Subject: tracked dump carrier for river work

Hello,

We are a young company that clears flood debris and rebuilds river banks. Our excavators can work at the water's edge, but we have nothing that hauls the spoil away across a ford. We need a tracked dump carrier that takes 10 t of wet soil and gravel across water 1.5 m deep.

We plan on ten machines a year. The first two have to be with our crews before the next flood season, so please avoid anything that waits for long tooling or a development programme. The build cost should stay under 350,000 euros a machine.

The ground is soft: with a full load we can allow a mean pressure of 70 kPa. We want about 10 km/h on the level and a 15 degree climb, loaded. The spoil sticks, so the bed has to tip to at least 55 degrees, and it should be up within 15 seconds.

Some banks are not safe for a driver. The machine must therefore run either from a seat or by radio, and it must be possible to stop it from the seat, by radio and from the ground beside it. The seat needs roll-over protection to ISO 3471.

Between sites it rides empty on our low-loader, which takes 7.8 m by 3.0 m and 18 t.

Please tell us plainly which of these you can show by calculation, and which will need a test on the first machine.

Kind regards

# The design

## What the load, the water and the soft ground ask

I estimate 14.8 t empty, so 24.8 t or 243 kN loaded. At 70 kPa that needs 3.5 m² of track on the ground. A 15 degree climb takes 243 × sin 15° = 63 kN, and soft ground at a tenth of the weight takes 24 kN more: 87 kN of pull. A stone under one roller can carry half the loaded machine, 122 kN. At the start of tipping, the payload lies 1.57 m ahead of the hinge: 98.1 × 1.57 = 154 kN m, and the bed adds about 36.

## Drive on the river bed, do not float

To float 25 t, a hull must displace 25 m³. Even a box that filled the whole 7.8 × 3.0 m would sit 1.1 m deep and leave only 0.4 m under it for the tracks. The carrier therefore stays on the bottom, and only what must be dry is kept dry.

## Cab, engine and tanks side by side

In a row, bed and gate (3.85 m), engine bay (2.49 m) and cab (1.48 m) make 7.82 m even without gaps between them, too long for the low-loader. Side by side, an 800 mm hood, an 890 mm cab and a 760 mm tank cover fit in the width, and the machine is about 7.0 m long.

A slewing upper frame would let the bed tip sideways. It also needs a large ring bearing and a rotary joint for the travel hoses, both under water. The cost aim decides for a fixed frame.

The 18 t limit favours S355 box section for frame and bed. In S235, the same bending strength at the same height needs about 1.5 times the wall.

## Keeping a low engine dry

To stand clear of the water, the engine's sump would have to rise by 700 mm. The hood would then reach 2.79 m and shut off the cab's right windows. Instead the engine stands in a welded tub whose floor is at 750 mm and whose gasketed flange is at 1,950 mm. The fan draws air down a snorkel with its mouth above 2.5 m, through the cooling pack, and out by a grille under the hatch. The air cleaner has its own cold box, walled off from the silencer. The batteries stand at 1,520 mm.

The small oil cooler stands on the deck, where its fan reaches 145 mm below the water line. A float switch stops the fan with 60 mm of water on the deck, and the water then cools the core.

## Tracks that cross stones

The tracks are 750 mm wide, with 2.85 m between the first and last roller axes: 4.28 m² and 57 kPa. Tracks of 600 mm would give 71 kPa.

Sixteen fixed rollers would lift the whole track over each stone. Paired in eight bogies that rock 10 degrees each way, they follow it. A 40 mm saddle stops each bogie. The raised roller has a lever of 223 mm and the stop one of 97, so the 122 kN become 281 kN on the saddle, or 298 at 16.3 t empty. Its overhangs must still be worked out for that before release. The rollers run in silt, so each turns on two taper bearings in oil, between metal face seals. The idler slides 60 mm back against a recoil spring and 50 mm forward to take up the track.

## Pull and speed from one motor

A 160 cc motor at 33 MPa gives 840 N m. Through a 28:1 reducer at 0.9 that is 21 kN m, or 59 kN at the sprocket's 358 mm radius: 118 kN for both tracks, against 87 needed.

At 10 km/h a fixed 160 cc motor would swallow over 300 litres a minute. A 90 cc pump at 2,200 rpm gives 198. The motor therefore shifts to 70 cc, and 82 rpm on 15 teeth of 150 mm pitch makes 11 km/h.

## Tipping sticky spoil

Two cylinders of 125 mm bore push straight on the bed. At 21 MPa each gives 257.7 kN on a lever of 575 mm: 296 kN m, against 190. The lever is 863 mm at 65 degrees and nowhere shorter than at the start, so lift-off is the worst point. One 160 mm cylinder would lift the load too, but only at the middle. Two, 270 mm either side of it, steady an uneven heap. They take 23.5 litres, and a 63 cc pump gives 139 litres a minute: 10 to 11 s.

The bed's floor is 8 mm plate on ribs mostly 585 mm apart. The tail gate hangs from above and swings to 150 degrees, so that it trails over the heap. Spring-shot bolts lock it, and the controller has them drawn hydraulically as the hoist starts.

For work under the raised bed, a 30 mm plate prop catches behind a rib. The cylinders could crush it when lowering, so a 40 bar relief holds their pull to 34 kN each.

## A seat that may be empty

Two hoops, two posts and five cross tubes guard the seat. For 14.8 t, ISO 3471 asks 70 × 1.48^1.2 = 112 kN sideways. My hand estimate puts yield at 125 kN, short of the 126 that the likelier 16.3 t asks. Four M20 bolts hold the cab through its rubber mounts.

Levers and radio receiver speak to one controller on a CAN bus. Stop buttons on the console, on the hood, on the cab's left side and on the front of the tank cover, together with the receiver's contacts, open two separate channels. Either channel stops the engine, centres the pumps, sets the brakes and holds the hoist. The button on the tank cover serves the ground on the right, from where one would have to climb to reach the one on the hood. It sits 1,570 mm up and 40 mm inside the line of the tracks, where no bank can strike it.

## Made ten at a time

Ten machines a year pay for no press tools. Sheet is laser-cut and folded, heavy plate plasma-cut, and box section sawn, mostly for welding. The bed's skin is six panels that fit a 2,500 × 1,250 mm table. Hinge and cylinder seats are bored after welding, because the heat moves them.

Roller halves are the exception: 320 a year justify a sand-casting pattern. They have 3 degrees of draft, are welded in pairs over a pilot ring, and are bored in line afterwards.

Engine, pumps, travel drives, tracks, cylinders, adjusters, seat and radio gear are bought. That serves the cost aim and the date of the first two machines.

## Hoses, assembly and service

The travel hoses leave the tub's rear wall through sealing grommets and run in clamps between the frame rails. They bend to no less than 170 mm.

The frame is welded, bored and painted first. Running gear, tanks, engine, covers, cab and bed follow. Gasketed covers open the way to fuses, return filter and sump plug. The batteries slide out sideways with the bed up or down, and grease tensions the tracks.

## Check against the brief

- **Payload, 10 t:** met for hoist and drive; the strength of bed and frame is to be tested under load. The bed holds about 4.2 m³ struck, so 10 t at 2 t/m³ has to be heaped.
- **Wading, 1.5 m:** to be tested. The cab floor lies 240 mm below the water line and relies on the door seal, on the rubber of the four cab mounts and on the bolted joint between floor and sill. That joint has no gasket, so a bead of sealant closes it all round, renewed whenever the cab shell comes off. The batteries stand only 20 mm above that line. The snorkel's height is no wading depth.
- **Ground pressure, 70 kPa:** met, 57 kPa mean.
- **Speed, 10 km/h:** met, 11 km/h, with 52 kN of pull at 70 cc against 24 on soft ground, or 26 at 16.3 t empty.
- **Climb, 15 degrees:** met on pull, 118 against 87 kN, or 93 at 16.3 t empty. Grip is to be tested.
- **Tipping, 55 degrees in 15 s:** met, 65 degrees in about 11 s.
- **Low-loader, 7.8 × 3.0 m:** met, about 7.0 × 2.91 m.
- **Empty mass, 18 t:** not shown yet. The estimate was 14.8 t, but adding up the pieces, fluids and hoses points nearer 16.3 t, which gives 60 kPa and leaves 1.7 t before the cab grows heavier. That cab must be added to the sum, and the first machine weighed.
- **ISO 3471:** missed so far, and the weakest point. At 16.3 t the standard asks 126 kN, and by my estimate the frame yields at 125. Before release the hoops and cross tubes need thicker walls, worked out with a margin over 126 kN, and the cab's sill, mounts and bearers must be worked out again for the same force. Before anyone drives from the seat, the first machine must be weighed with its heavier cab, and a spare cab on its mounts and bearers must pass the standard's test at the force for that mass, as the test bends it for good.
- **Seat or radio control:** to be tested.
- **Stops:** provided at all three places, and on both sides for the ground; to be tested.
- **Ten a year, first two before the flood season:** no long tooling, but the rollers need a sand-casting pattern. The delivery of castings and bought parts is still to be confirmed.
- **350,000 euros:** not costed. The fixed frame, bought drives and lack of press tools serve it, but quotes for the bought parts and the workshop's hours have yet to be added up before release.

The model that follows does not yet have the stronger cab frame, and that holds up its release.

design.py (build123d, millimetres) builds the pieces and their assembly, and ends with product, the parts list, where each made piece names the folder of its shop programs. Its other words: bodies: what moves as one, the first standing still; joins: how the copies of a body hold; joints: a tree, each at 0 in the pose drawn; stops: copies that meet at the end of a range; loops: pins that close a linkage; couples: gears, screws, belts and cables; rolls: how it runs on the floor; cables: drawn only; order: each copy with the way it comes from, and how far; show: about six seconds of the product at work; along: threaded on before the wire is fixed; carries: the load of its use; yearly: how many are made in a year; spec: the ratings, loads, sizes and flows of such a product; drives: what moves each axis; tools: tool points with their payload. Part 1 of 6:

FILE: design.py
"""Amphibious tracked carrier dump, 10 t."""

import math

from build123d import *


# Box sections are (width, height, wall); a pair is (from, to).
HALF_WIDTH = 1450
CLEAR = {3: 3.4, 4: 4.5, 5: 5.5, 6: 6.6, 8: 9, 10: 11, 12: 13.5, 16: 17.5, 20: 22}  # clearance holes, ISO 273 medium
HEX = {6: (10, 4, 5.2), 8: (13, 5.3, 6.8), 10: (16, 6.4, 8.4), 12: (18, 7.5, 10.8), 16: (24, 10, 14.8), 20: (30, 12.5, 18)}  # across flats, ISO 4017 head, ISO 4032 nut
SIDES = (-1, 1)  # right, left
CLAMP_HOLE = CLEAR[6]  # plates that are wider than the vise are screwed to the mill's table
LEAD_IN, WELD_FIT = 1, 0.2  # a boss that is welded in enters a bore this much wider
EDGE_BREAK = 0.5  # cut edges that lie open to the hand get this chamfer before coating: ground on sheet, plate and box section, while small plates are tumbled

# Tracks and sprockets
TRACK_Y, TRACK_W, TRACK_PITCH, TRACK_LINKS = 1075, 750, 150, 65
BAND, TREAD_H, TREAD_W = 45, 40, (90, 55)
CORE_BAR_D, GUIDE_Y, GUIDE_H, GUIDE_W = 60, (35, 75), 75, (70, 36)
TRACK_WINDOW = (56, 56)
SPROCKET_X, IDLER_X, WHEEL_Z = -1960, 1770, 570
SPROCKET_TEETH, SPROCKET_T, SPROCKET_TIP, SPROCKET_SEAT = 15, 40, 20, 33
WRAP_R = round(SPROCKET_TEETH * TRACK_PITCH / 2 / math.pi)

# Travel drives, measured outward from the face of the motor plate
DRIVE_RATIO, DRIVE_BOLTS = 28, 16
MOTOR_PILOT, MOTOR_PCD, MOTOR_FLANGE, MOTOR_BACK = 280, 360, (410, 30), 270
HUB_PILOT, HUB_PCD, HUB_FLANGE, HUB_END = 380, 440, (490, 35), 340
MOTOR_PLATE_T, MOTOR_PLATE_R, MOTOR_PLATE_END, MOTOR_PLATE_NECK = 50, 225, -1175, 305
MOTOR_PORTS = [(0, 60), (0, -60), (70, 0), (-70, 0), (-80, 65), (-80, -55)]  # two 1 inch split flanges, brake release, case drain, speed shift and speed pickup

# Wheel bearings: taper roller 30210 in an oil bath, between floating metal face seals
BEARING_BORE, BEARING_OD, BEARING_T, BEARING_CUP = 50, 90, 21.75, 17
SEAL_BORE, SEAL_D, SEAL_SEAT, SEAL_GAP = 76, 100, 9, 2  # the gap between hub and collar keeps stones from the rings
COLLAR_D, END_PLAY = 70, 0.4  # with the narrowest bearings: ISO 492 lets each be 0.2 wider
OIL_PLUG, NIPPLE = (10, 1, 8), (6, 1, 5.5)  # thread, pitch, length
CUP_FIT, O_RING, O_RING_GROOVE = 0.04, 3, (54.7, 4)  # a P7 seat for the turning cup; an O-ring 50 x 3, squeezed 21%
SEAT_DEPTH, WHEEL_GAP, HUB_D, HUB_BORE = 40, 18, 120, 76
SHAFT_D, SPIGOT_D, SPIGOT_PLAY = 49.96, 40, 0.05
END_WASHER = (70, 12)
BUSH_L, BUSH_WALL, BUSH_FIT, BOSS_RELIEF = 40, 2.5, 0.07, 2
WIPER, THRUST_WASHER, NIPPLE_AT = (60, 7), (50.2, 78, 2), (138, 20)  # the nipple: outward along the boss, degrees above forward

# Bogies and rollers
BOGIE_X = [-1260 + 820 * k for k in range(4)]
BOGIE_Z, BOGIE_SWING, BOGIE_T = 443, 10, 20
ROLLER_D, ROLLER_SPAN, ROLLER_Y = 360, 390, (85, 185)
ROLLER_RIM, ROLLER_WEB, ROLLER_DRAFT, ROLLER_EDGE = 20, (112, 132), 3, 4
ROLLER_WAIST, ROLLER_BEVEL, ROLLER_PILOT, ROLLER_PLUG_Y = (106, 28), 5, (40, 5, 0.1), 55  # the waist clears the idler; the pilot: length, wall, play
ROLLER_Z = TREAD_H + BAND + ROLLER_D / 2
BOGIE_Y = ROLLER_Y[1] + WHEEL_GAP
BOGIE_END_R, BOGIE_SHOULDER = 80, (98, 0, 50)
PIVOT_BOSS_D, PIVOT_BRACKET_Y, PIVOT_BRACKET_T = 90, 110, 20
SADDLE_L, SADDLE_T, PLATE = 280, 40, 12
UPPER_X, UPPER_D, UPPER_Y, UPPER_TREAD = (-850, 185), 240, (140, 240), 60  # a roller on each side of the guide teeth
UPPER_Z = WHEEL_Z + WRAP_R - UPPER_D / 2
UPPER_BRACKET_Y, UPPER_SHANK_D = 100, 60

# Idlers and their slides
IDLER_R, IDLER_T, IDLER_HUB_L, IDLER_HUB_WALL = WRAP_R - CORE_BAR_D / 2, 40, 420, 20
IDLER_WINDOWS, IDLER_WINDOW_D, IDLER_WINDOW_R = 6, 110, 190
IDLER_PLUG_Y, IDLER_GUARD = 100, (380, 130, 6)
IDLER_TRAVEL = (-60, 50)  # recoil, take-up
ARM_Y, ARM_T, ARM_H, ARM_TAIL, ARM_PAD_TOP = IDLER_HUB_L / 2 + WHEEL_GAP, 30, 130, 835, 730
SLIDE_X, SLIDE_Z, SLIDE_T, SLIDE_PLAY = (910, 1205), 650, 50, 1.5
SLIDE_BOLTS = [50 * k - 125 for k in range(6)]
GUIDE_X, GUIDE_TOP, BULKHEAD_T = (700, 1310), 788, 30
GUIDE_HALF = ARM_Y - 2
RAM_D, RAM_BOLT_X, ADJUSTER_D, ADJUSTER_BOLT_Y, GREASE_X, GREASE_HOLE_D = 60, 945, 160, 160, 775, 60

# Frame
RAIL, RAIL_Y, RAIL_X = (150, 400, 10), 550, (-2690, 3300)
BEAM, BEAM_Z, BEAM_TAIL = (250, 200, 12), 650, -1540
CROSS, CROSS_X = (300, 200, 12), (-1330, -150, 520)
TIE_X = -2520
BEARER, BEARER_X = (150, 100, 8), (1300, 2800)
BEAM_BOTTOM, BEAM_TOP = BEAM_Z - BEAM[1] / 2, BEAM_Z + BEAM[1] / 2
RAIL_Z, RAIL_TOP = BEAM_TOP + RAIL[1] / 2, BEAM_TOP + RAIL[1]
RAIL_IN, RAIL_OUT, BEAM_IN = RAIL_Y - RAIL[0] / 2, RAIL_Y + RAIL[0] / 2, TRACK_Y - BEAM[0] / 2
PAD_X, PAD, PAD_BASE, PAD_SCREWS = 470, (400, 130), (480, 130, 8), (-220, 220)  # 29 kN on each: 0.6 MPa
TAIL_LAMP_AT, TAIL_BRACKET = (-2560, 700, 850), (110, 150, 12)

# Hinge, hoist and their pins
HINGE_X, HINGE_Z, TIP = -2810, 1040, 65
PIN_D, PIN_PLAY, PIN_GROOVE, PIN_HEAD = 60, 0.25, (44, 10.5), 24
KEEPER, KEEPER_BOLTS = (140, 54, 10), [(-45, 52), (45, 52)]
LUG_T, LUG_R, HINGE_BOSS_D = 25, 90, 100
HOIST_Y, HOIST_BASE, ROD_EYE = 270, (-450, 600), (895, 225)
HOIST_BORE, HOIST_ROD, HOIST_TUBE, HOIST_BARREL_L, EYE_W, EYE_D = 125, 70, 150, 1400, 90, 140
PISTON_L, HOIST_BOTTOM = 80, 130
PROP_AT, PROP_L, PROP_R, PROP_T, PROP_LUG = (-2365, 1080), 1010, (45, 35), 30, 70  # pivot, length between centres, eye and nose, thickness, half the lugs' foot
FORK_GAP, PIN_FLOAT = PROP_T + 1.6, 1.2  # between the prop's lugs or the gate's posts, and the end float of their pin: room for rolled plate and welding

# Bed, measured from its hinge: x along it, z up from it
BED_X, BED_TOP, BED_T, BED_BEND, BED_PANELS = (-260, 3400), 850, 8, 20, 3
RUNNER, RUNNER_BOTTOM, BED_NOSE = (160, 220, 8), 170, 3484
RIB, TAIL_RIB, TOP_RAIL, BED_BAR = (120, 100, 4), (250, 100, 5), (100, 120, 5), (50, 50, 3)
HOIST_RIB = (*RIB[:2], 10)
RIB_X = [535 + 585 * k for k in range(5)] + [3430]
BED_BAR_X = (3080, 3200)
LIFT_LUG, BED_LUG_X, TILT_SENSOR_Y, TILT_SCREWS = (160, 50, 45, 40), 800, 300, (-35, 35)  # the lug: foot, height of its eye, radius, hole
CHINE_Y, CHINE, BED_SIDE_Y, CAP_T = 1130, 40, 1375, 6
FLOOR_Z = RUNNER_BOTTOM + RUNNER[1]
RIB_LINE = [(RAIL_Y + RUNNER[0] / 2, FLOOR_Z - RIB[1] / 2), (CHINE_Y, FLOOR_Z - RIB[1] / 2),
            (BED_SIDE_Y, FLOOR_Z - RIB[1] / 2 + (BED_SIDE_Y - CHINE_Y) * math.tan(math.radians(CHINE))), (BED_SIDE_Y, BED_TOP - TOP_RAIL[1])]
BED_OUT = BED_SIDE_Y + RIB[1] / 2
HEAD_T, HEAD_BEND, HEAD_RIB, HEAD_EDGE = 6, 8, (100, 80, 4), (60, 80, 4)
HEAD_LINE = [(BED_X[1] + HEAD_T, FLOOR_Z), (BED_X[1] + HEAD_T, 900), (3620, 1955), (3920, 1985)]  # its front face
HEAD_RIB_Y, HEAD_BELT_Z, HEAD_BELT_UP = (-RAIL_Y, 0, RAIL_Y), 790, 330
NOTCH_Y, NOTCH_X = (-1000, -700), 3685
CHEEK_T, CHEEK = 10, [(3130, BED_TOP), (3490, BED_TOP), (3715, 1860), (3930, 1880), (3920, 2005), (3600, 1985)]
GATE_PIN, GATE_PIN_D = (-150, 1170), 35
GATE_SWING, GATE_STOP_D, GATE_STOP_LEVER = 150, 20, 80  # the open gate trails over the tipped heap
GATE_POST, GATE_ARM_T = [(-250, BED_TOP), (130, BED_TOP), (60, 1110, 60), (-90, 1250, 60), (-250, 1250, 60)], 25
GATE_T, GATE_GAP, GATE_BAR, GATE_STILE_Y = 8, 2, (100, 80, 4), (-1000, 0, 1000)
GATE_HALF, GATE_PLAY, GATE_PAD_T, GATE_CASE_H = BED_OUT - 6, 3, 20, 35
GATE_BOLT_Z, GATE_BOLT_D, GATE_BOLT_THROW, GATE_BOLT_Y = 660, 25, 30, (GATE_HALF - 190, GATE_HALF)
GATE_CASE_W, GATE_PISTON_D, GATE_PISTON_Y, GATE_BOLT_NOSE = 64, 50, (-45, -15), (10, 13)  # the nose: length, tip
GATE_ARM_BORE, GATE_POST_BORE, GATE_WASHER = GATE_PIN_D + 0.5, GATE_PIN_D + 0.6, (49, 6)
GATE_X = BED_X[0] - GATE_GAP - GATE_T

# Decks and platform
DECK_X, DECK_Z, DECK_T = (735, 3050), 1220, 10
DECK_UNDER = DECK_Z - DECK_T
OUTRIGGER, OUTRIGGER_X, SIDE_RAIL = (100, 120, 5), (880, 1550, 2330), (60, 120, 5)
BUMPER_X, BUMPER_CORNER, BUMPER_H, BUMPER_LIP, BUMPER_T, BUMPER_BEND = 3750, 200, 260, 60, 8, 10
SKIRT_X, SKIRT_CUT, BUMPER_HOLE_D = 2700, 130, 130
PLATFORM_BEAM = (150, 150, 8)
TREAD_X, TREAD_Y, TREAD_T = (3058, 3730), (480, 1240), 6
FRONT_OUTRIGGER, FRONT_OUTRIGGER_X = (*OUTRIGGER[:2], 8), 3076
TREAD_SCREWS = [(FRONT_OUTRIGGER_X, 810), (FRONT_OUTRIGGER_X, 1205), (3710, 560), (3710, 1160)]
WELL_Z, WELL_T = 1100, 5
STAY_D, STAY_Y, STAY_Z = 20, 370, 1420
STEP_X, STEP_Y, STEP_Z, STEP_BAR = (2580, 2840), 1330, 660, (10, 100)
DOOR_STEP_X = 2400  # the left step hangs behind the cab's bearer
HEADLAMP, HEADLAMP_Z, HEADLAMP_SCREW = (110, 150), 1075, 78

# Watertight tub and hood
HOOD_X, HOOD_Y, WALL = (1090, 3580), 400, 6
HOOD_IN = HOOD_Y - WALL
TUB_TOP, HOOD_TOP, TUB_FLOOR_T, TUB_FLOOR_END = 1450, 1938, 10, 2950
NOSE = [(3070, BEAM_TOP), (HOOD_X[1], 1690)]
BAY_X, FLANGE_W, FLANGE_SCREW, GASKET_T, GASKET_GAP = 3000, 40, 22, 2.5, 2
FLANGE_TOP = HOOD_TOP + PLATE
COVER_Z = FLANGE_TOP + GASKET_GAP
ENGINE_BAY, RADIATOR_BAY = (HOOD_X[0], BAY_X - FLANGE_W), (BAY_X + FLANGE_W, HOOD_X[1])
ENGINE_BAY_SCREWS, RADIATOR_BAY_SCREWS = (13, 4), (7, 7)  # along a side, across an end
LID_Z, LID_T, SHEET, TRODDEN, SHEET_BEND = 2080, 6, 3, 4, 4  # covers that are stood on take the thicker sheet
LID_TOP = LID_Z + LID_T
HATCH_X, HATCH_Z, HATCH_RIM, HATCH_POSTS, POST_D = (2340, 3000), 2210, 40, [(x, y) for x in (2420, 2900) for y in (-340, 340)], 30
GRILLE_X, GRILLE, GRILLE_SLOT, GRILLE_SLOTS, GRILLE_PITCH = 2660, (400, 600), (20, 190), (15, 3), (26, 200)
DUCT_X, DUCT_Y, DUCT_KNEE = (1100, 1970), 380, 2480
HOUSING_X, HOUSING_Y, HOUSING_Z, HOUSING_CHAMFER, HOUSING_LIP = (1012, 1850), (-860, DUCT_Y), (2420, 2870), 110, 35
DUCT_SLOPE_TOP, SHELF_TAIL, SHELF_T = 2730, 850, 8
RISER_TOP, SNORKEL_LAP, SNORKEL_TOP, SNORKEL_LOW, SNORKEL_SLOPE_X = 2300, 30, 2780, 2540, (3125, 3425)
DECK_STOP_AT = (2400, 2020)
HATCH_PEG, HOUSING_LUG_AT, SNORKEL_BOLT_X = (2540, 20, 60), (1700, -290), 90  # the peg: place, diameter, height
SERVICE_HOLE, SERVICE_LAP, SERVICE_T, SERVICE_AT, SUMP_X = (200, 280), 25, 8, (1310, 1700), 2290  # in each side of the hood, under the sump and in each tank

# Power unit
ENGINE_X, CRANK_Z, FLYWHEEL_PILOT, FLYWHEEL_PCD, FLYWHEEL_BOLTS = 1830, 1130, 409.6, 428.6, 12  # SAE 3 flywheel housing
ENGINE_FEET, ENGINE_FOOT_Y, ENGINE_FOOT_T = (80, 830), 325, 20
ENGINE_BED, ENGINE_BED_X, ENGINE_MOUNT = (100, 40), (1620, 2740), (100, 60)
ENGINE_BED_TOP = BEAM_TOP + TUB_FLOOR_T + ENGINE_BED[1]
FAN_D, FAN_GAP, FAN_X, FAN_HUB, FAN_PCD = 600, 15, 2930, (140, 65), 80
FAN_Z, TURBO_AT, INTAKE_AT = 1520, (2150, -215, 1640), (2150, 190, 1640)
PUMP_PORT_X, PUMP_PORT_Y, PUMP_PORT_Z, PUMP_INLET_Y, PUMP_DRAIN_Y = 1400, 200, (1085, 1175), -210, -150
RADIATOR_X, RADIATOR_Y, RADIATOR_Z, RADIATOR_LEDGE_Z = (3080, 3220), 325, (1130, 1900), 1860
CORE_X, CORE_Z, OIL_CORE_Y, CHARGE_CORE_Y = (3230, 3320), (1320, 1900), (-RADIATOR_Y, 95), (105, RADIATOR_Y)
VALVE_X, VALVE_Y, VALVE_Z = (1330, 1630), (244, HOOD_IN), 1480
BILGE_AT, JUNCTION_H = (1700, -215), 140
VALVE_COILS = [(-65, -30), (0, -30), (65, -30), (0, 30), (65, 30)]  # raise, lower, brake release, speed shift, gate lock
SILENCER_AT, SILENCER_D, SILENCER_Y, SILENCER_INLET_Y = (950, 2600), 220, (-850, -80), -215
STACK_Y, STACK_Z, STACK_D, STACK_WALL, STACK_BEND, STACK_TAIL = -780, (2740, 3190), 100, 5, 200, (250, 50, 235)  # tail: length, lean, bearing
CLEANER_X, CLEANER_Y, CLEANER_Z, CLEANER_D = (1040, 1380), 170, 2600, 280
COLD_BOX, COLD_BOX_GAP = (1420, -40), 2  # its front wall and its right wall

# Tank cover, tanks, batteries and cooler box
LOCKER_X, LOCKER_SEAM, LOCKER_Y, LOCKER_TOP, LOCKER_BEND = (775, 2480), 1245, (-HALF_WIDTH, -690), 1945, 15
LOCKER_GAP, FOOT_W, LOCKER_WINDOW = 130, 33, ((815, 1195), (1305, 1480))
LOCKER_SCREW_Y = (-1320, -820)
RIGHT_STOP_AT = (-1380, 1570)  # on the front of the tank cover, in reach from the ground and inside the line of the tracks
RAILING_D, RAILING_WALL, RAILING_BEND, COPE_TIP = 35, 3, 80, 10
RAILING_FOOT, RAILING_STAY_Z = (70, 5), 1630
RAILING_X, RAILING_Y, RAILING_Z = (940, 1540, 2290), -1200, (2230, 2540)
STANCHION, STANCHION_X, STANCHION_Y, STANCHION_H = (80, 50, 3), (1480, 2160), -1130, 500
GRAB_D, GRAB_WALL, GRAB_Y, GRAB_Z, GRAB_OUT = 20, 2, -1410, (1660, 1890), 90
MAT_T, STEP_MAT, FRONT_MAT = 3, ((1740, 1940), (-1400, -870)), ((2335, 2455), (-1180, -810))
TANK, TANK_X, TANK_Y, TANK_T = (520, 680, 640), (1560, 2160), -1085, 4  # oil behind, fuel in front, 215 litres each
FILLER_D, FILLER_WALL, FILLER_H, FILLER_Y, SPIGOT_X, SPIGOT_Z = 80, 5, 35, -950, (-120, 80, 190), 1290  # oil: suction, case drain, return; fuel: feed, return
TANK_HOLE_AT, TANK_RING_T, SENDER_AT, BAFFLE_X, BAFFLE = (-130, -155), 10, (0, -75), -10, (530, 450)  # from the middle of a tank; the sender from that of its lid
DRAIN_AT, DRAIN_BOSS, DRAIN_PLUG, STRAINER = (-170, 250), (40, 25), (20, 1.5, 10), (90, 200)
FILLER_LID, SWITCH_LID, SWITCH_LID_AT, LOCKER_GRIP = (220, 260, 6), (120, 170, 50), (870, -1050), ((1395, 1470), (1725, 1755))  # a lid: its hole, diameter, height
RAIL_BACKING, BATTERY_POST_D, BATTERY_TAKE_UP = (80, 40, 3), 20, 5
BATTERY, BATTERY_X, BATTERY_Y, BATTERY_Z = (183, 505, 210), (910, 1120), -1020, 1520
STAND_X, STAND_Y, STAND_T, STAND_BEND, CLAMP_Y, FILTER_AT = (800, 1230), (-1290, -745), 10, 16, (-1230, -880), (1080, -1365)
BATTERY_DOOR_X, BATTERY_DOOR_Z, BATTERY_DOOR_LAP = (812, 1218), (1515, 1880), 25  # its opening, in the outer side
BOX_X, BOX_Y, BOX_TOP, BOX_SCREW_Y = (2550, 2960), (-1310, -690), 1750, (-1200, -800)
BOX_WINDOW, BOX_SLOT_Z, BOX_SLOTS = ((2590, 2890), (1330, 1540)), (1560, 1690), 5
BOX_FRAME, BOX_HANDLE_AT, COWL_AT, COWL_D, COWL_BEND = 25, (-1160, 1655), (2650, -830), 140, 127
FRONT_RAILING_X, FRONT_RAILING_Y, FRONT_RAILING_Z = 2915, (-950, -480), (1600, 1850, 2230)
MIRROR_AT = (2860, -1040)
FLOAT_AT, FLOAT_SWITCH = (2850, -900), (40, 120)  # it opens with 60 of water on the deck, 75 under the blades of the cooler's fan

# Cab
CAB_X, CAB_Y, CAB_TOP, CAB_POST, CAB_BEND = (1450, 2930), (460, 1350), 2940, (50, 100, 6), 150
CAB_CROSS, CAB_CROSS_Z, CAB_CROSS_X = (40, 100, 6), (1710, 2720), 2260  # under and over each screen, and under the roof
CAB_MOUNT, CAB_MOUNT_X, CAB_MOUNT_Y, CAB_FLOOR_T, SILL_W, SILL_END, SILL_T = (100, 30), (1560, 2820), (520, 1290), 10, 130, 90, 20
MOUNT_SPIGOT, MOUNT_SLEEVE, REBOUND, CAB_WASHER_T = 50, (32, 21), (90, 20), 12
CAB_BEARER, CAB_BOSS_D, BEARER_WEB_T = (200, 120, 10), 50, 20
CAB_MOUNTS = [(x, y) for x in CAB_MOUNT_X for y in CAB_MOUNT_Y]
CAB_FLOOR_Z = DECK_Z + CAB_MOUNT[1] + CAB_FLOOR_T
CAB_SILL_Z = CAB_FLOOR_Z + SILL_T
RIGHT_POST_X, LEFT_POST_X, PANEL_SUNK = 2385, 2135, 6
CAB_ENDS, ROOF_Z = (CAB_X[0] + PANEL_SUNK, CAB_X[1] - PANEL_SUNK), CAB_TOP - PANEL_SUNK
WINDOW_Z, WINDOW_EDGE, WINDOW_R, GLASS_T, GLASS_LAP = (2050, 2790), 55, 70, 5, 20
SCREEN_Z = (1800, 2670)
DOOR_T, DOOR_HINGE_Z, DOOR_SWING, LATCH_AT = 4, (1600, 2550), 105, (2830, 1850)
DOOR_GAP, DOOR_SEAL, DOOR_BAR, DOOR_STILE_X, DOOR_STILE_Z, DOOR_RAIL_Z = 4, (15, 6), (25, 25, 2), (2185, 2860), (1340, 2740), (1365, 1700, 2010)
STRUT_LUG, STRUT_LUG_Z, STRUT_PILLAR_Y = (75, 30, 10), 2725, 1285  # the lug: from its root to its hole, width, thickness
STRUT_TUBE, STRUT_ROD, STRUT_BALL = (22, 18), 10, (16, 24, 20)  # the tube: outside, bore; the ball: diameter, socket, height
STRUT_TUBE_L, STRUT_GLAND, STRUT_PISTON_L, STRUT_STROKE = 400, 380, 20, 300
GROUND_STOP_AT = (1750, 1600)  # on the cab's left side, in reach from the ground
SEAT_X, SEAT_SCREWS, DESK_Y, DESK_Z, DESK_T = 2150, (300, 540), (600, 1210), 1820, 6
CONSOLE_X, PEDESTAL_X = (2620, 2830), (1560, 1780)
LEVER_Y, LEVER_SWING, DISPLAY_Y, CAB_STOP_Y = (790, 900, 1010), 20, 675, 1130
BOARD, BOARD_HOLES, CASE, CASE_BOSS_H = (100, 160, 1.6), (88, 148), (140, 240, 60), 12
CAB_WAY_Z, ROOF_LOOM_X, HOOD_LOOM_X = 1990, (1960, 1910, 1860), (2170, 2220, 2270)
CAB_WAYS = [(x, CAB_WAY_Z) for x in ROOF_LOOM_X + HOOD_LOOM_X]
RACK_X, RACK_Y, RACK_Z, RACK_T, RACK_RIM = (1400, 2960), (450, 1340), 3010, 6, 50
RACK_POSTS = [(x, y) for x in (1660, 2745) for y in (760, 1230)]
RADIO_BOX, RADIO_BOX_AT = (260, 420, 170), [(1920, 850), (2250, 780), (2570, 820)]
TALL_AERIALS, SHORT_AERIALS, AERIAL_H = [(1700, 675), (2085, 900)], [(2550, 510), (2640, 1070)], (940, 580)
DOMES, DOME_D, DOME_POST = [(1560, 1150), (2835, 620)], 230, (170, 70)
RED_LAMPS, AMBER_LAMPS, GREEN_LAMPS = [(1490, 700), (2890, 1100)], [(1490, 830), (2890, 920)], [(1450, 1010)]
CAMERAS, CAMERA_H, CAMERA_D, WORK_LAMPS = [(1260, 530), (2380, 505)], (260, 130), (130, 44), [(2935, 780), (2935, 1200)]
CAMERA_BRACKET = (300, 130)

# Hoses and looms, and where they pass the tub's walls
BIG_HOSE, HOSE, LINE, SMALL_HOSE, DUCT = 64, 40, 25, 14, 100  # outside; the bores are 51, 25, 16, 8 and 96
CABLE, TRUNK, LEAD, BEND_RATIO = 14, 12, 8, 3.5
PRESSURE_BEND = 4.25  # travel, pump and hoist hoses: compact hose to ISO 18752
GROMMET_WALL, GROMMET_SQUEEZE = 7, 1
TRAVEL_WAYS = [(side * PUMP_PORT_Y, z) for side in SIDES for z in PUMP_PORT_Z]
HOIST_WAYS = [(y, 1400) for y in (-105, -35, 35, 105)]
BRAKE_WAYS, DRAIN_WAYS, LAMP_WAYS, SHIFT_WAYS, PICKUP_WAYS = ([(side * y, z) for side in SIDES] for y, z in ((300, 1010), (350, 985), (350, 930), (300, 1130), (355, 1115)))
SWITCH_WAY, TILT_WAY, GATE_WAY, BILGE_WAY = (-360, 1070), (360, 1070), (345, 1170), (-250, 1850)
SUCTION_WAY, CASE_DRAIN_WAY, COOLER_WAY, SENDER_WAY = (TANK_X[0] + SPIGOT_X[0], SPIGOT_Z), (TANK_X[0] + SPIGOT_X[1], SPIGOT_Z), (2750, SPIGOT_Z), (1350, 1340)
POWER_WAYS = [(x, SPIGOT_Z) for x in (1150, 1200, 1250)]
STOP_WAY = (LOCKER_X[1] - 40, 1255)  # its lead runs on between the fuel tank and the cover's front end
FUEL_WAYS = [(1330, SPIGOT_Z), (TANK_X[1] + SPIGOT_X[1], SPIGOT_Z)]
COOLANT_WAYS, FRONT_LEAD_Y = [(-200, 1860), (160, 1165)], 360
OIL_WAYS, CHARGE_WAYS = [(290, 1250), (-230, 1190)], [(180, 1865), (285, 1790)]  # to and from the cooling pack
HEADLAMP_WAY, LID_WAYS = (3150, 1060), [(x, 300) for x in HOOD_LOOM_X]
TRAVEL_LANES, BRAKE_LANE, DRAIN_LANE, LAMP_LANE, SWITCH_LANE = [(420, 775), (420, 820)], (458, 860), (458, 895), (465, 930), (465, 960)  # along each rail
SHIFT_LANE, PICKUP_LANE, GATE_LANE = (458, 1020), (465, 990), (458, 1055)
BED_SWITCH_X, BED_SWITCH_GAP = -2000, 16  # near the hinge, where the loaded bed sinks by 3 as its pads give


# Features. "axis" is x, y or z; points across it are (y, z), (x, z) or (x, y). A third number rounds that corner.

WAY = {"x": (1, 0, 0), "y": (0, 1, 0), "z": (0, 0, 1)}


def across(axis, at):
    return {"x": Plane.YZ.offset(at), "y": Plane.XZ.offset(-at), "z": Plane.XY.offset(at)}[axis]


def both(size):
    return (-size / 2, size / 2)


def middle(pair):
    return (pair[0] + pair[1]) / 2


def span(pair):
    return pair[1] - pair[0]


def spaced(first, last, count):
    return [first + (last - first) * k / (count - 1) for k in range(count)]


def grid(us, vs):
    return [(u, v) for u in us for v in vs]


def polar(r, degrees, centre=(0, 0)):
    return (centre[0] + r * math.cos(math.radians(degrees)), centre[1] + r * math.sin(math.radians(degrees)))


def bolt_circle(d, count):
    return [polar(d / 2, 360 * (k + 0.5) / count) for k in range(count)]


def heading(p, q):
    return math.degrees(math.atan2(q[1] - p[1], q[0] - p[0]))


def frame(us, vs, r=0):
    """The corners of a rectangle."""
    return [(us[0], vs[0], r), (us[1], vs[0], r), (us[1], vs[1], r), (us[0], vs[1], r)]


def turns(line):
    """How far a line turns to the left at each of its points."""
    ways = [heading(p, q) for p, q in zip(line, line[1:])]
    return [0] + [(b - a + 180) % 360 - 180 for a, b in zip(ways, ways[1:])] + [0]


def beside(line, by):
    """The line that runs that far to the left of this one."""
    ways = [heading(p, q) for p, q in zip(line, line[1:])]
    return [polar(by / math.cos(math.radians(turn / 2)), way + 90 + turn / 2, p) for p, way, turn in zip(line, ways[:1] + ways, turns(line))]


def tangents(circles):
    """For circles (u, v, r) in anticlockwise order: the outward direction of the tangent from each to the next."""
    return [heading(a, b) - math.degrees(math.acos((a[2] - b[2]) / math.dist(a[:2], b[:2]))) for a, b in zip(circles, circles[1:] + circles[:1])]


def outline(points):
    with BuildSketch() as sketch:
        Polygon(*[p[:2] for p in points], align=None)
        for p in points:
            if len(p) > 2 and p[2]:
                fillet(sketch.vertices().sort_by_distance((p[0], p[1], 0))[0], p[2])
    return sketch.sketch


def wrap(circles):
    """The outline of a band drawn round circles (u, v, r); r = 0 is a corner."""
    out = tangents(circles)
    with BuildSketch() as sketch:
        with BuildLine():
            for k, (a, b) in enumerate(zip(circles, circles[1:] + circles[:1])):
                Line(polar(a[2], out[k], a), polar(b[2], out[k], b))
                if a[2]:
                    CenterArc(a[:2], a[2], out[k - 1], (out[k] - out[k - 1]) % 360)
        make_face()
    return sketch.sketch


def discs(d, centres):
    with BuildSketch() as sketch:
        with Locations(*centres):
            Circle(d / 2)
    return sketch.sketch


def slab(axis, ends, shape, mode=Mode.ADD):
    """Extrudes a sketch, or the outline through a list of points, between two places on the axis."""
    sketch = outline(shape) if isinstance(shape, list) else shape
    extrude(across(axis, ends[0]) * sketch, amount=span(ends), dir=WAY[axis], mode=mode)


def block(xs, ys, zs, r=0, mode=Mode.ADD):
    slab("z", zs, frame(xs, ys, r), mode)


def window(axis, ends, us, vs, r=0):
    slab(axis, ends, frame(us, vs, r), Mode.SUBTRACT)


def rounds(axis, ends, d, centres=((0, 0),)):
    slab(axis, ends, discs(d, centres))


def holes(axis, ends, d, centres=((0, 0),)):
    slab(axis, ends, discs(d, centres), Mode.SUBTRACT)


def seats(axis, ends, d, centres=((0, 0),)):
    """Bored holes with a lead-in at each mouth."""
    r, depth = d / 2, span(ends)
    section = outline([(0, 0), (r + LEAD_IN, 0), (r, LEAD_IN), (r, depth - LEAD_IN), (r + LEAD_IN, depth), (0, depth)])
    for centre in centres:
        mouth = across(axis, ends[0]).from_local_coords(centre)
        revolve(Plane(mouth, z_dir=WAY[axis]).location * (Plane.XZ * section), axis=Axis(mouth, WAY[axis]), mode=Mode.SUBTRACT)


def tapped(at, into, d, depth):
    """A blind hole with its drill point; the thread is plain, at the major diameter."""
    core = d - {8: 1.25, 10: 1.5, 12: 1.75, 16: 2, 20: 2.5}[d]
    drilled = depth + d / 2
    section = outline([(0, 0), (d / 2, 0), (d / 2, depth), (core / 2, depth), (core / 2, drilled), (0, drilled + 0.3 * core)])
    plane = Plane(at, z_dir=into)
    revolve(plane.location * (Plane.XZ * section), axis=Axis(at, into), mode=Mode.SUBTRACT)


def folded(axis, ends, line, t, r):
    """Sheet bent along a line that is one of its faces; the thickness lies to the left, r is the inner radius."""
    near = [(*p, 0 if not turn else r + t if turn > 0 else r) for p, turn in zip(line, turns(line))]
    far = [(*p, 0 if not turn else r if turn > 0 else r + t) for p, turn in zip(beside(line, t), turns(line))]
    slab(axis, ends, near + far[::-1])


def corner_radius(section):
    return 1.5 * section[2]


def member(section, length, start=0, end=0):
    """A box section along x from the origin. A mitre moves that end by tan(angle) x z."""
    w, h, wall = section
    slab("x", (-h, length + h), frame(both(w), both(h), corner_radius(section)))
    window("x", (-h, length + h), both(w - 2 * wall), both(h - 2 * wall), corner_radius(section) - wall)
    a, b = (h * math.tan(math.radians(mitre)) for mitre in (start, end))
    slab("y", both(2 * w), [(-a, -h), (length - b, -h), (length + b, h), (a, h)], Mode.INTERSECT)


def mitred(section, line, k):
    """The k-th member of a frame that follows the line, with z to the left of the line."""
    member(section, math.dist(line[k], line[k + 1]), turns(line)[k] / 2, -turns(line)[k + 1] / 2)


def turned(points, axis=Axis.Z, mode=Mode.ADD):
    """Revolves (radius, z) points about z, or (x, radius) points about x."""
    revolve(Plane.XZ * outline(points), axis=axis, mode=mode)


def bent(points, radius, section):
    """Sweeps a section along straights that are joined by bends of one centre-line radius."""
    with BuildLine() as path:
        FilletPolyline(*points, radius=radius)
    a, b, c = map(Vector, points[:3])
    sweep(Plane(a, x_dir=(b - a).cross(c - b).cross(b - a), z_dir=b - a) * section, path=path.wire())


def ring(d, wall):
    with BuildSketch() as sketch:
        Circle(d / 2)
        Circle(d / 2 - wall, mode=Mode.SUBTRACT)
    return sketch.sketch


def hexagon(af):
    return [polar(af / math.sqrt(3), 60 * k) for k in range(6)]


def at(point, z=(0, 0, 1), x=None):
    """A place whose z, and x if it matters, point these ways."""
    return Plane(point, x_dir=x, z_dir=z).location


def toward(side):
    return (0, side, 0)


# Standard parts

def make_bolt(d, length):
    with BuildPart() as bolt:
        af, head, _ = HEX[d]
        slab("z", (0, head), hexagon(af))
        turned([(0, -length), (d / 2 - 0.6, -length), (d / 2, 0.6 - length), (d / 2, 0), (0, 0)])
    return bolt.part


def make_nut(d):
    with BuildPart() as nut:
        af, _, high = HEX[d]
        slab("z", (0, high), hexagon(af))
        holes("z", (0, high), d)
    return nut.part


def make_bearing_cup():
    with BuildPart() as cup:
        turned([(36.75, 0), (BEARING_OD / 2, 0, 1.5), (BEARING_OD / 2, BEARING_CUP), (41.65, BEARING_CUP)])
    return cup.part


def make_bearing_cone():
    """The inner ring with its rollers and cage, as one ring"""
    with BuildPart() as cone:
        turned([(BEARING_BORE / 2, 1.75), (37.2, 1.75), (41.6, BEARING_CUP), (35, BEARING_CUP + 1), (35, BEARING_T), (BEARING_BORE / 2, BEARING_T, 1.5)])
    return cone.part


def make_face_seal():
    """Half a floating seal, from its lapped face: the iron ring and the rubber ring that presses it, as one"""
    with BuildPart() as seal:
        r, out, back = SEAL_BORE / 2, SEAL_D / 2, SEAL_SEAT + SEAL_GAP / 2
        turned([(r, 0.5), (out - 4.5, 0), (out - 2, 0), (out - 2, 2), (out - 5, 2), (out, 5), (out, back), (out - 3, back), (r + 2, 7), (r, 7)])
    return seal.part


def make_pivot_wiper():
    """Its lip faces outward, so fresh grease drives the old past it."""
    with BuildPart() as wiper:
        r, out, wide = SHAFT_D / 2, WIPER[0] / 2, WIPER[1]
        turned([(r + 1.5, 0), (out, 0), (out, wide), (out - 1.5, wide), (out - 1.5, 2.5), (r + 2, 2.5), (r + 1.2, wide - 0.5), (r, wide - 0.5), (r, wide - 1.5)])
    return wiper.part


def make_thrust_washer():
    with BuildPart() as washer:
        rounds("z", (0, THRUST_WASHER[2]), THRUST_WASHER[1])
        holes("z", (0, THRUST_WASHER[2]), THRUST_WASHER[0])
    return washer.part


def make_screw_plug(d, length):
    with BuildPart() as plug:
        rounds("z", (-length, 0), d)
        slab("z", (-length / 2, 0), hexagon(d / 2), Mode.SUBTRACT)
    return plug.part


def make_grease_nipple():
    with BuildPart() as nipple:
        slab("z", (0, 3), hexagon(7))
        turned([(0, -NIPPLE[2]), (NIPPLE[0] / 2, -NIPPLE[2]), (NIPPLE[0] / 2, 3), (2.3, 4), (2.3, 6), (3.25, 7.5), (2, 10), (0, 10)])
    return nipple.part


def make_o_ring():
    """Midway between the shaft and the floor of its groove."""
    with BuildPart() as seal:
        Torus((SHAFT_D + O_RING_GROOVE[0]) / 4, O_RING / 2)
    return seal.part


def make_bush(bore):
    with BuildPart() as bush:
        r, out = bore / 2, (bore + BUSH_FIT) / 2 + BUSH_WALL
        turned([(r, 0), (out - 0.6, 0), (out, 1.5), (out, BUSH_L - 1.5), (out - 0.6, BUSH_L), (r, BUSH_L)])
    return bush.part


# Tracks and travel drives

def track_wheels(grow=0):
    """What the track's inner face lies on, anticlockwise seen from the right."""
    first, last = BOGIE_X[0] - ROLLER_SPAN / 2, BOGIE_X[-1] + ROLLER_SPAN / 2
    return [(SPROCKET_X, WHEEL_Z, WRAP_R + grow), (first, ROLLER_Z, ROLLER_D / 2 + grow), (last, ROLLER_Z, ROLLER_D / 2 + grow), (IDLER_X, WHEEL_Z, WRAP_R + grow)]


def track_links(shift=0):
    """Place and outward direction of each link, from the one that lies straight behind the sprocket."""
    wheels = track_wheels()
    out, runs = tangents(wheels), []
    for k, (a, b) in enumerate(zip(wheels, wheels[1:] + wheels[:1])):
        arc = math.radians((out[k] - out[k - 1]) % 360) * a[2]
        runs += [(arc, a, out[k - 1], True), (math.dist(polar(a[2], out[k], a), polar(b[2], out[k], b)), a, out[k], False)]
    whole, links = sum(run[0] for run in runs), []
    for n in range(TRACK_LINKS):
        s = (math.pi / 2 * WRAP_R + (n + shift) * whole / TRACK_LINKS) % whole
        for length, wheel, way, curved in runs:
            if s < length:
                break
            s -= length
        way += math.degrees(s / wheel[2]) if curved else 0
        links.append(Pos(polar(0 if curved else s, way + 90, polar(wheel[2], way, wheel))) * Rot(0, 0, way - 90))
    return links


def track_pattern(points, shift=0):
    shape = outline(points)
    return Sketch([(link * shape).face() for link in track_links(shift)])


def make_rubber_track():
    with BuildPart() as track:
        slab("y", both(TRACK_W), wrap(track_wheels(BAND)))
        foot, top = TREAD_W[0] / 2, TREAD_W[1] / 2
        slab("y", both(TRACK_W), track_pattern([(-foot, BAND - 10), (foot, BAND - 10), (top, BAND + TREAD_H), (-top, BAND + TREAD_H)]))
        slab("y", both(TRACK_W), wrap(track_wheels()), Mode.SUBTRACT)
        window("y", both(TRACK_W), (SPROCKET_X, IDLER_X), (-TREAD_H, 0))  # the lugs lie flat on the ground
        slab("y", both(TRACK_WINDOW[1]), track_pattern(frame(both(TRACK_WINDOW[0]), (-10, BAND + 5)), 0.5), Mode.SUBTRACT)
        foot, top = GUIDE_W[0] / 2, GUIDE_W[1] / 2
        for side in SIDES:
            slab("y", sorted(side * y for y in GUIDE_Y), track_pattern([(-top, -GUIDE_H), (top, -GUIDE_H), (foot, 8), (-foot, 8)]))
        slab("y", both(2 * GUIDE_Y[0]), track_pattern([polar(CORE_BAR_D / 2, 45 * k) for k in range(8)]))
    return track.part


def make_sprocket():
    with BuildPart() as sprocket:
        pitch = 360 / SPROCKET_TEETH
        gaps = [180 + pitch * k for k in range(SPROCKET_TEETH)]
        with BuildSketch() as teeth:
            Circle(WRAP_R + SPROCKET_TIP)
            for a in gaps:
                add(wrap([(*polar(WRAP_R, a), SPROCKET_SEAT), (*polar(WRAP_R + 60, a), SPROCKET_SEAT + 42)]), mode=Mode.SUBTRACT)
        extrude(teeth.sketch, amount=SPROCKET_T)
        seats("z", (0, SPROCKET_T), HUB_PILOT)
        holes("z", (0, SPROCKET_T), CLEAR[20], bolt_circle(HUB_PCD, DRIVE_BOLTS))
        holes("z", (0, SPROCKET_T), CLAMP_HOLE, bolt_circle(HUB_PCD, 4))
    return sprocket.part


SPROCKET_OUT = (BEAM[0] - SPROCKET_T) / 2


def make_travel_motor():
    with BuildPart() as motor:
        r, (flange, thick) = MOTOR_PILOT / 2 - 0.05, MOTOR_FLANGE
        turned([(0, -MOTOR_BACK), (r - 25, -MOTOR_BACK), (r - 10, -MOTOR_BACK + 60), (r - 10, -MOTOR_PLATE_T), (r, -MOTOR_PLATE_T + 3), (r, 0), (flange / 2, 0), (flange / 2, thick),
                (140, thick), (140, 180), (25.05, 180), (25.05, 20), (90, 20), (90, -200), (25.05, -200), (25.05, -240), (0, -240)])
        holes("z", (0, thick), 20, bolt_circle(MOTOR_PCD, DRIVE_BOLTS))
    return motor.part


def make_motor_rotor():
    """Cylinder barrel, brake discs, shaft and sun gear."""
    with BuildPart() as rotor:
        turned([(0, -239), (25, -239), (25, -199), (78, -199), (78, -90), (88, -90), (88, -50), (25, -50), (25, 200), (40, 200), (40, 290), (0, 290)])
    return rotor.part


def make_drive_hub():
    """Ring gear, planet stages, hub and end cover."""
    with BuildPart() as hub:
        r, (flange, thick), back = HUB_PILOT / 2 - 0.05, HUB_FLANGE, MOTOR_FLANGE[1] + 0.5
        turned([(140.05, back), (r, back), (r, SPROCKET_OUT - thick), (flange / 2, SPROCKET_OUT - thick), (flange / 2, SPROCKET_OUT), (r, SPROCKET_OUT), (r, 150), (r - 6, 160),
                (r - 6, HUB_END - 20), (r - 20, HUB_END), (0, HUB_END), (0, 295), (41, 295), (41, 180.5), (140.05, 180.5)])
        holes("z", (SPROCKET_OUT - thick, SPROCKET_OUT), 20, bolt_circle(HUB_PCD, DRIVE_BOLTS))
        holes("z", (HUB_END - 6, HUB_END), 18, bolt_circle(300, 10))
    return hub.part


# Rollers, bogies and idlers

PORT_DEPTH = 10


def port(fitting, r, z):
    """A tapped hole along x from the radius r, drilled on into the bore."""
    d, pitch, _ = fitting
    holes("x", (r - PORT_DEPTH, r + 5), d, [(0, z)])
    holes("x", (0, r), d - pitch, [(0, z)])


def in_port(r, z):
    return at((r, 0, z), FORE)


def seat_section(under=0):
    """(diameter, depth) along the bores for a seal and a cup, with their lead-ins; under is left for the finishing cut."""
    seal, cup = SEAL_D - CUP_FIT, BEARING_OD - CUP_FIT
    return [(seal + 2, 0), (seal - under, 1 + under / 2), (seal - under, SEAL_SEAT), (cup + 2, SEAL_SEAT), (cup - under, SEAL_SEAT + 1 + under / 2), (cup - under, SEAT_DEPTH)]


def bearing_seat(face, inward):
    turned([(0, face), *((d / 2, face + inward * deep) for d, deep in seat_section()), (0, face + inward * SEAT_DEPTH)], mode=Mode.SUBTRACT)


def roller_section(stock=0):
    """Half a lower roller; stock is what the foundry adds to the faces that are turned."""
    slope, (inner, outer), (low, high) = math.tan(math.radians(ROLLER_DRAFT)), ROLLER_Y, ROLLER_WEB
    hub, rim, tread = HUB_D / 2 + 4, ROLLER_D / 2 - ROLLER_RIM, ROLLER_D / 2 + stock
    crown = [(tread - ROLLER_EDGE, inner), (tread, inner + ROLLER_EDGE), (tread, outer - ROLLER_EDGE), (tread - ROLLER_EDGE, outer)]
    if stock:
        crown = [(tread, inner - stock), (tread + 2, middle(ROLLER_WEB)), (tread, outer + stock)]
    return [(0, -stock), (hub - slope * (low + stock), -stock), (hub, low, 10), (rim, low, 10), (rim + slope * (low - inner + stock), inner - stock), *crown,
            (rim + slope * (outer - high + stock), outer + stock), (rim, high, 10), (hub, high, 10), (hub - slope * (outer - high + stock), outer + stock), (0, outer + stock)]


def make_roller_half():
    """Two are welded together over a pilot ring, and their seats are then bored in line."""
    with BuildPart() as half:
        r, long = ROLLER_WAIST[0] / 2, ROLLER_WAIST[1]
        turned(roller_section())
        turned([(r - ROLLER_BEVEL, 0), (HUB_D, 0), (HUB_D, long + HUB_D - r), (r, long), (r, ROLLER_BEVEL)], mode=Mode.SUBTRACT)
        holes("z", (0, ROLLER_Y[1]), HUB_BORE)
        bearing_seat(ROLLER_Y[1], -1)
        port(OIL_PLUG, HUB_D / 2, ROLLER_PLUG_Y)
    return half.part


def make_roller_pilot():
    """It centres the two halves and backs their seam."""
    with BuildPart() as pilot:
        z, r = ROLLER_PILOT[0] / 2, (HUB_BORE - ROLLER_PILOT[2]) / 2
        bore = HUB_BORE / 2 - ROLLER_PILOT[1]
        turned([(bore, -z), (r - 1, -z), (r, 1 - z), (r, z - 1), (r - 1, z), (bore, z)])
    return pilot.part


def make_upper_roller():
    with BuildPart() as roller:
        r, z, tread = UPPER_D / 2, span(UPPER_Y) / 2, UPPER_TREAD / 2
        half = [(r, tread - ROLLER_EDGE), (r - ROLLER_EDGE, tread), (HUB_D / 2, tread), (HUB_D / 2, z - EDGE_BREAK), (HUB_D / 2 - EDGE_BREAK, z), (HUB_BORE / 2, z)]
        turned([(u, -v) for u, v in half[::-1]] + half)
        for side in SIDES:
            bearing_seat(side * z, -side)
        port(OIL_PLUG, r, 0)
    return roller.part


def make_idler_hub():
    with BuildPart() as hub:
        slab("z", both(IDLER_HUB_L), ring(HUB_D, IDLER_HUB_WALL))
        for side in SIDES:
            bearing_seat(side * IDLER_HUB_L / 2, -side)
        port(OIL_PLUG, HUB_D / 2, IDLER_PLUG_Y)
    return hub.part


def make_idler_disc():
    with BuildPart() as disc:
        rounds("z", both(IDLER_T), 2 * IDLER_R)
        holes("z", both(IDLER_T), HUB_D + WELD_FIT)
        holes("z", both(IDLER_T), IDLER_WINDOW_D, bolt_circle(2 * IDLER_WINDOW_R, IDLER_WINDOWS))
    return disc.part


COLLAR_L, COLLAR_BORE = SEAT_DEPTH - BEARING_T + WHEEL_GAP - END_PLAY / 2, BEARING_BORE + 0.1
COLLAR_RIM = COLLAR_L - WHEEL_GAP + SEAL_GAP


def make_seal_collar():
    """It holds the standing half of the seal, and its O-ring shuts the way along the shaft. Its ground length sets the bearings' end play."""
    with BuildPart() as collar:
        r, out, seat, bore, (groove, deep) = COLLAR_D / 2, HUB_D / 2, (SEAL_D - CUP_FIT) / 2, COLLAR_BORE / 2, O_RING_GROOVE
        turned([(groove / 2 + 0.3, 0), (r - 1.5, 0), (r, 1.5), (r, COLLAR_RIM + SEAL_SEAT), (seat, COLLAR_RIM + SEAL_SEAT), (seat, COLLAR_RIM + 0.5), (seat + 0.5, COLLAR_RIM), (out, COLLAR_RIM),
                (out, COLLAR_L - 0.5), (out - 0.5, COLLAR_L), (bore + 0.5, COLLAR_L), (bore, COLLAR_L - 0.5), (bore, deep + 0.3), (bore + 0.3, deep), (groove / 2, deep, 0.5), (groove / 2, 0.3)])
    return collar.part


def axle(shoulder, spigot):
    """A fixed shaft with a spigot and an M20 hole at each end."""
    r, s, end = SHAFT_D / 2, (SPIGOT_D - SPIGOT_PLAY) / 2, shoulder + spigot
    half = [(r, shoulder - 1), (r - 1, shoulder), (s, shoulder), (s, end - 1), (s - 1, end), (0, end)]
    turned([(u, -z) for u, z in half[::-1]] + half)
    for side in SIDES:
        tapped((0, 0, side * end), (0, 0, -side), 20, 38)


def make_bogie_shaft():
    with BuildPart() as shaft:
        axle(BOGIE_Y, BOGIE_T - 2)
    return shaft.part


def make_idler_shaft():
    with BuildPart() as shaft:
        axle(ARM_Y, ARM_T - 2)
    return shaft.part


def make_upper_shaft():
    """The end washers are bolted hard against its ends, so its journals' length sets the bearings."""
    with BuildPart() as shaft:
        r, big, shoulder, end = SHAFT_D / 2, UPPER_SHANK_D / 2, UPPER_Y[0] - WHEEL_GAP, UPPER_Y[1] + WHEEL_GAP
        half = [(big, shoulder), (r, shoulder), (r, end - 1), (r - 1, end), (0, end)]
        turned([(u, -z) for u, z in half[::-1]] + half)
        for side in SIDES:
            tapped((0, 0, side * end), (0, 0, -side), 20, 38)
    return shaft.part


def make_end_washer():
    with BuildPart() as washer:
        rounds("z", (0, END_WASHER[1]), END_WASHER[0])
        holes("z", (0, END_WASHER[1]), CLEAR[20])
    return washer.part


BOGIE_AXLES = [(-ROLLER_SPAN / 2, ROLLER_Z - BOGIE_Z), (ROLLER_SPAN / 2, ROLLER_Z - BOGIE_Z), (0, 0)]
BOGIE_CLAMPS = [(-130, -200), (130, -200), (0, -70)]

def make_bogie_plate():
    with BuildPart() as plate:
        x, z, r = BOGIE_SHOULDER
        slab("y", both(BOGIE_T), wrap([(*BOGIE_AXLES[0], BOGIE_END_R), (*BOGIE_AXLES[1], BOGIE_END_R), (x, z, r), (-x, z, r)]))
        seats("y", both(BOGIE_T), SPIGOT_D, BOGIE_AXLES)
        holes("y", both(BOGIE_T), CLAMP_HOLE, BOGIE_CLAMPS)
    return plate.part


PIVOT_BOSS_L = 2 * (BOGIE_Y - THRUST_WASHER[2]) - 1


def make_pivot_boss():
    """Each end has a seat for a wiper, and behind it one for a bush."""
    with BuildPart() as boss:
        slab("z", both(PIVOT_BOSS_L), ring(PIVOT_BOSS_D, (PIVOT_BOSS_D - BEARING_BORE - BOSS_RELIEF) / 2))
        for side in SIDES:
            r, wiper, end = BEARING_BORE / 2 + BUSH_WALL, WIPER[0] / 2, side * PIVOT_BOSS_L / 2
            mouth, floor = end - side * WIPER[1], end - side * (WIPER[1] + BUSH_L)
            turned([(0, end), (wiper + 0.5, end), (wiper, end - side * 0.5), (wiper, mouth), (r + 0.5, mouth), (r, mouth - side), (r, floor), (0, floor)], mode=Mode.SUBTRACT)
        port(NIPPLE, PIVOT_BOSS_D / 2, NIPPLE_AT[0])
    return boss.part


def make_pivot_bracket():
    with BuildPart() as bracket:
        top = BEAM_BOTTOM - SADDLE_T - BOGIE_Z
        slab("y", both(PIVOT_BRACKET_T), wrap([(0, 0, 70), (110, top, 0), (-110, top, 0)]))
        holes("y", both(PIVOT_BRACKET_T), PIVOT_BOSS_D + WELD_FIT)
    return bracket.part


def make_bogie_saddle():
    """The bogie's stop: its overhangs bear half the loaded machine when one roller stands on a stone."""
    with BuildPart() as saddle:
        block(both(SADDLE_L), both(2 * GUIDE_HALF), (-SADDLE_T, 0), 15)
    return saddle.part


def make_upper_bracket():
    with BuildPart() as bracket:
        slab("y", both(PLATE), wrap([(-90, BEAM_TOP - UPPER_Z, 0), (90, BEAM_TOP - UPPER_Z, 0), (0, 0, 48)]))
        holes("y", both(PLATE), UPPER_SHANK_D + WELD_FIT)
    return bracket.part


def make_idler_arm():
    with BuildPart() as arm:
        rear, pad, top, h = ARM_TAIL - IDLER_X, (SLIDE_X[0] - 20 - IDLER_X, SLIDE_X[1] + 20 - IDLER_X), ARM_PAD_TOP - WHEEL_Z, ARM_H / 2
        slab("y", both(ARM_T), [(rear, -h, 15), (0, -h), (0, h), (pad[1] + 40, h, 30), (pad[1], top, 20), (pad[0], top, 20), (rear, h, 15)])
        rounds("y", both(ARM_T), ARM_H + 20)
        seats("y", both(ARM_T), SPIGOT_D)
        holes("y", both(ARM_T), CLEAR[20], [(middle(SLIDE_X) - IDLER_X + x, SLIDE_Z - WHEEL_Z) for x in SLIDE_BOLTS])
        holes("y", both(ARM_T), CLAMP_HOLE, [(-90, 0), (pad[1], 0)])
    return arm.part


def make_idler_guard():
    """It shields the idler's seal."""
    with BuildPart() as guard:
        rounds("y", both(IDLER_GUARD[2]), IDLER_GUARD[0])
        holes("y", both(IDLER_GUARD[2]), IDLER_GUARD[1])
    return guard.part


def make_slide_block():
    with BuildPart() as slide:
        block(both(span(SLIDE_X)), both(2 * ARM_Y), both(SLIDE_T))
        for x, side in grid(SLIDE_BOLTS, SIDES):
            tapped((x, side * ARM_Y, 0), toward(-side), 20, 38)
        tapped((RAM_BOLT_X - middle(SLIDE_X), 0, SLIDE_T / 2), (0, 0, -1), 16, 26)
    return slide.part


def make_track_adjuster():
    """Grease cylinder with its caged recoil spring; the collar bears on the guide's bulkhead."""
    with BuildPart() as adjuster:
        r = ADJUSTER_D / 2
        coils = [p for x in range(-470, -40, 48) for p in ((x, 40), (x, r), (x + 36, r), (x + 36, 40))]
        turned([(-500, 0), (-500, 40), *coils, (-20, 40), (-20, r), (0, r), (0, 50), (125, 50), (125, 0)], Axis.X)
        slab("x", (0, 20), frame(both(2 * ADJUSTER_BOLT_Y + 50), both(ADJUSTER_D + 20), 20))
        holes("x", (-180, 125), RAM_D + 0.1)
        holes("x", (0, 20), CLEAR[12], grid(both(2 * ADJUSTER_BOLT_Y), [0]))
        for side in SIDES:
            rounds("y", sorted((side * 45, side * 80)), 20, [(GREASE_X - GUIDE_X[0], 0)])
    return adjuster.part


def make_adjuster_ram():
    with BuildPart() as ram:
        nose = SLIDE_X[0] - GUIDE_X[0]
        rounds("x", (-180 - IDLER_TRAVEL[0], nose - 20), RAM_D)
        slab("y", both(70), [(nose - 20, -35), (nose, -35), (nose, SLIDE_T / 2), (nose + 60, SLIDE_T / 2), (nose + 60, SLIDE_T / 2 + 15), (nose - 20, SLIDE_T / 2 + 15)])
        holes("z", (0, SLIDE_T), CLEAR[16], [(RAM_BOLT_X - GUIDE_X[0], 0)])
    return ram.part


def make_guide_side():
    with BuildPart() as side:
        x = GUIDE_X[0]
        slab("y", both(PLATE), frame((0, span(GUIDE_X)), (BEAM_BOTTOM - SLIDE_Z, GUIDE_TOP - SLIDE_Z)))
        window("y", both(PLATE), (SLIDE_X[0] + IDLER_TRAVEL[0] - x, SLIDE_X[1] + IDLER_TRAVEL[1] - x), both(SLIDE_T + SLIDE_PLAY))
        holes("y", both(PLATE), GREASE_HOLE_D, [(GREASE_X - x, 0)])
    return side.part


def make_guide_bulkhead():
    with BuildPart() as bulkhead:
        slab("x", (-BULKHEAD_T, 0), frame(both(2 * GUIDE_HALF), (BEAM_BOTTOM - SLIDE_Z, GUIDE_TOP - SLIDE_Z)))
        holes("x", (-BULKHEAD_T, 0), ADJUSTER_D + 2)
        holes("x", (-BULKHEAD_T, 0), 12, grid(both(2 * ADJUSTER_BOLT_Y), [0]))
    return bulkhead.part


def guide_plate(end):
    """The hole lets a key reach the ram's bolt through the roof, and drains the floor."""
    block((-BULKHEAD_T, end - GUIDE_X[0]), both(2 * GUIDE_HALF), (0, PLATE))
    holes("z", (0, PLATE), 60, [(RAM_BOLT_X - GUIDE_X[0], 0)])


def make_guide_plate():
    with BuildPart() as plate:
        guide_plate(GUIDE_X[1])
    return plate.part


def make_guide_floor():
    """It ends at the front bogie's saddle."""
    with BuildPart() as floor:
        guide_plate(BOGIE_X[-1] - SADDLE_L / 2)
    return floor.part


# Frame

def make_frame_rail():
    with BuildPart() as rail:
        member(RAIL, span(RAIL_X))
        holes("z", (RAIL[1] / 2 - RAIL[2], RAIL[1] / 2), 10, [(x - RAIL_X[0], 0) for x in (*(PAD_X + u for u in PAD_SCREWS), BED_SWITCH_X)])
    return rail.part


def cap(section, t):
    slab("x", (0, t), frame(both(section[0]), both(section[1]), corner_radius(section)))


def make_rail_cap():
    with BuildPart() as plate:
        cap(RAIL, PLATE)
    return plate.part


def make_track_beam():
    with BuildPart() as beam:
        member(BEAM, GUIDE_X[0] - BULKHEAD_T - BEAM_TAIL)
    return beam.part


def make_beam_cap():
    with BuildPart() as plate:
        cap(BEAM, PLATE)
    return plate.part


def make_cross_member():
    with BuildPart() as cross:
        member(CROSS, 2 * BEAM_IN)
    return cross.part


def make_rear_cross_member():
    with BuildPart() as cross:
        member(CROSS, 2 * (BEAM_IN - MOTOR_PLATE_T))
    return cross.part


def make_rear_tie():
    with BuildPart() as tie:
        member(RAIL, 2 * RAIL_IN)
    return tie.part


def make_tub_bearer():
    with BuildPart() as bearer:
        member(BEARER, 2 * RAIL_OUT)
    return bearer.part


def make_motor_plate():
    """The track pulls with 125 kN, 150 outboard of it: 150 MPa in the neck."""
    with BuildPart() as plate:
        front, low, high = MOTOR_PLATE_END - SPROCKET_X, BEAM_BOTTOM - WHEEL_Z, BEAM_TOP - WHEEL_Z
        neck, under = BEAM_TAIL - SPROCKET_X, MOTOR_PLATE_R - MOTOR_PLATE_NECK
        slab("y", both(MOTOR_PLATE_T), wrap([(0, 0, MOTOR_PLATE_R), (neck, under, 0), (neck, MOTOR_PLATE_R, 0)]))
        slab("y", both(MOTOR_PLATE_T), [(neck, under), (neck + 120, low), (front, low), (front, high), (neck, MOTOR_PLATE_R)])
        seats("y", both(MOTOR_PLATE_T), MOTOR_PILOT)
        holes("y", both(MOTOR_PLATE_T), CLEAR[20], bolt_circle(MOTOR_PCD, DRIVE_BOLTS))
        holes("y", both(MOTOR_PLATE_T), CLAMP_HOLE, bolt_circle(MOTOR_PCD, 4))
    return plate.part


def make_hinge_lug():
    with BuildPart() as lug:
        x = RAIL_X[0] - PLATE - HINGE_X
        slab("y", both(LUG_T), wrap([(0, 0, LUG_R), (x, BEAM_TOP + 60 - HINGE_Z, 0), (x, RAIL_TOP - 20 - HINGE_Z, 0)]))
        holes("y", both(LUG_T), HINGE_BOSS_D + WELD_FIT)
    return lug.part


HINGE_BOSS_L = RUNNER[0] - 2


def make_hinge_boss():
    """Its two bush seats are bored after welding, in line with those of the other boss."""
    with BuildPart() as boss:
        slab("z", both(HINGE_BOSS_L), ring(HINGE_BOSS_D, (HINGE_BOSS_D - PIN_D - BOSS_RELIEF) / 2))
        for side in SIDES:
            r, end = PIN_D / 2 + BUSH_WALL, side * HINGE_BOSS_L / 2
            turned([(0, end), (r + 0.5, end), (r, end - side), (r, end - side * BUSH_L), (0, end - side * BUSH_L)], mode=Mode.SUBTRACT)
    return boss.part


def pin_seat():
    """The bore for a pin at the origin, and the keeper's tapped holes above it."""
    seats("y", both(LUG_T), PIN_D)
    holes("y", both(LUG_T), 12, KEEPER_BOLTS)
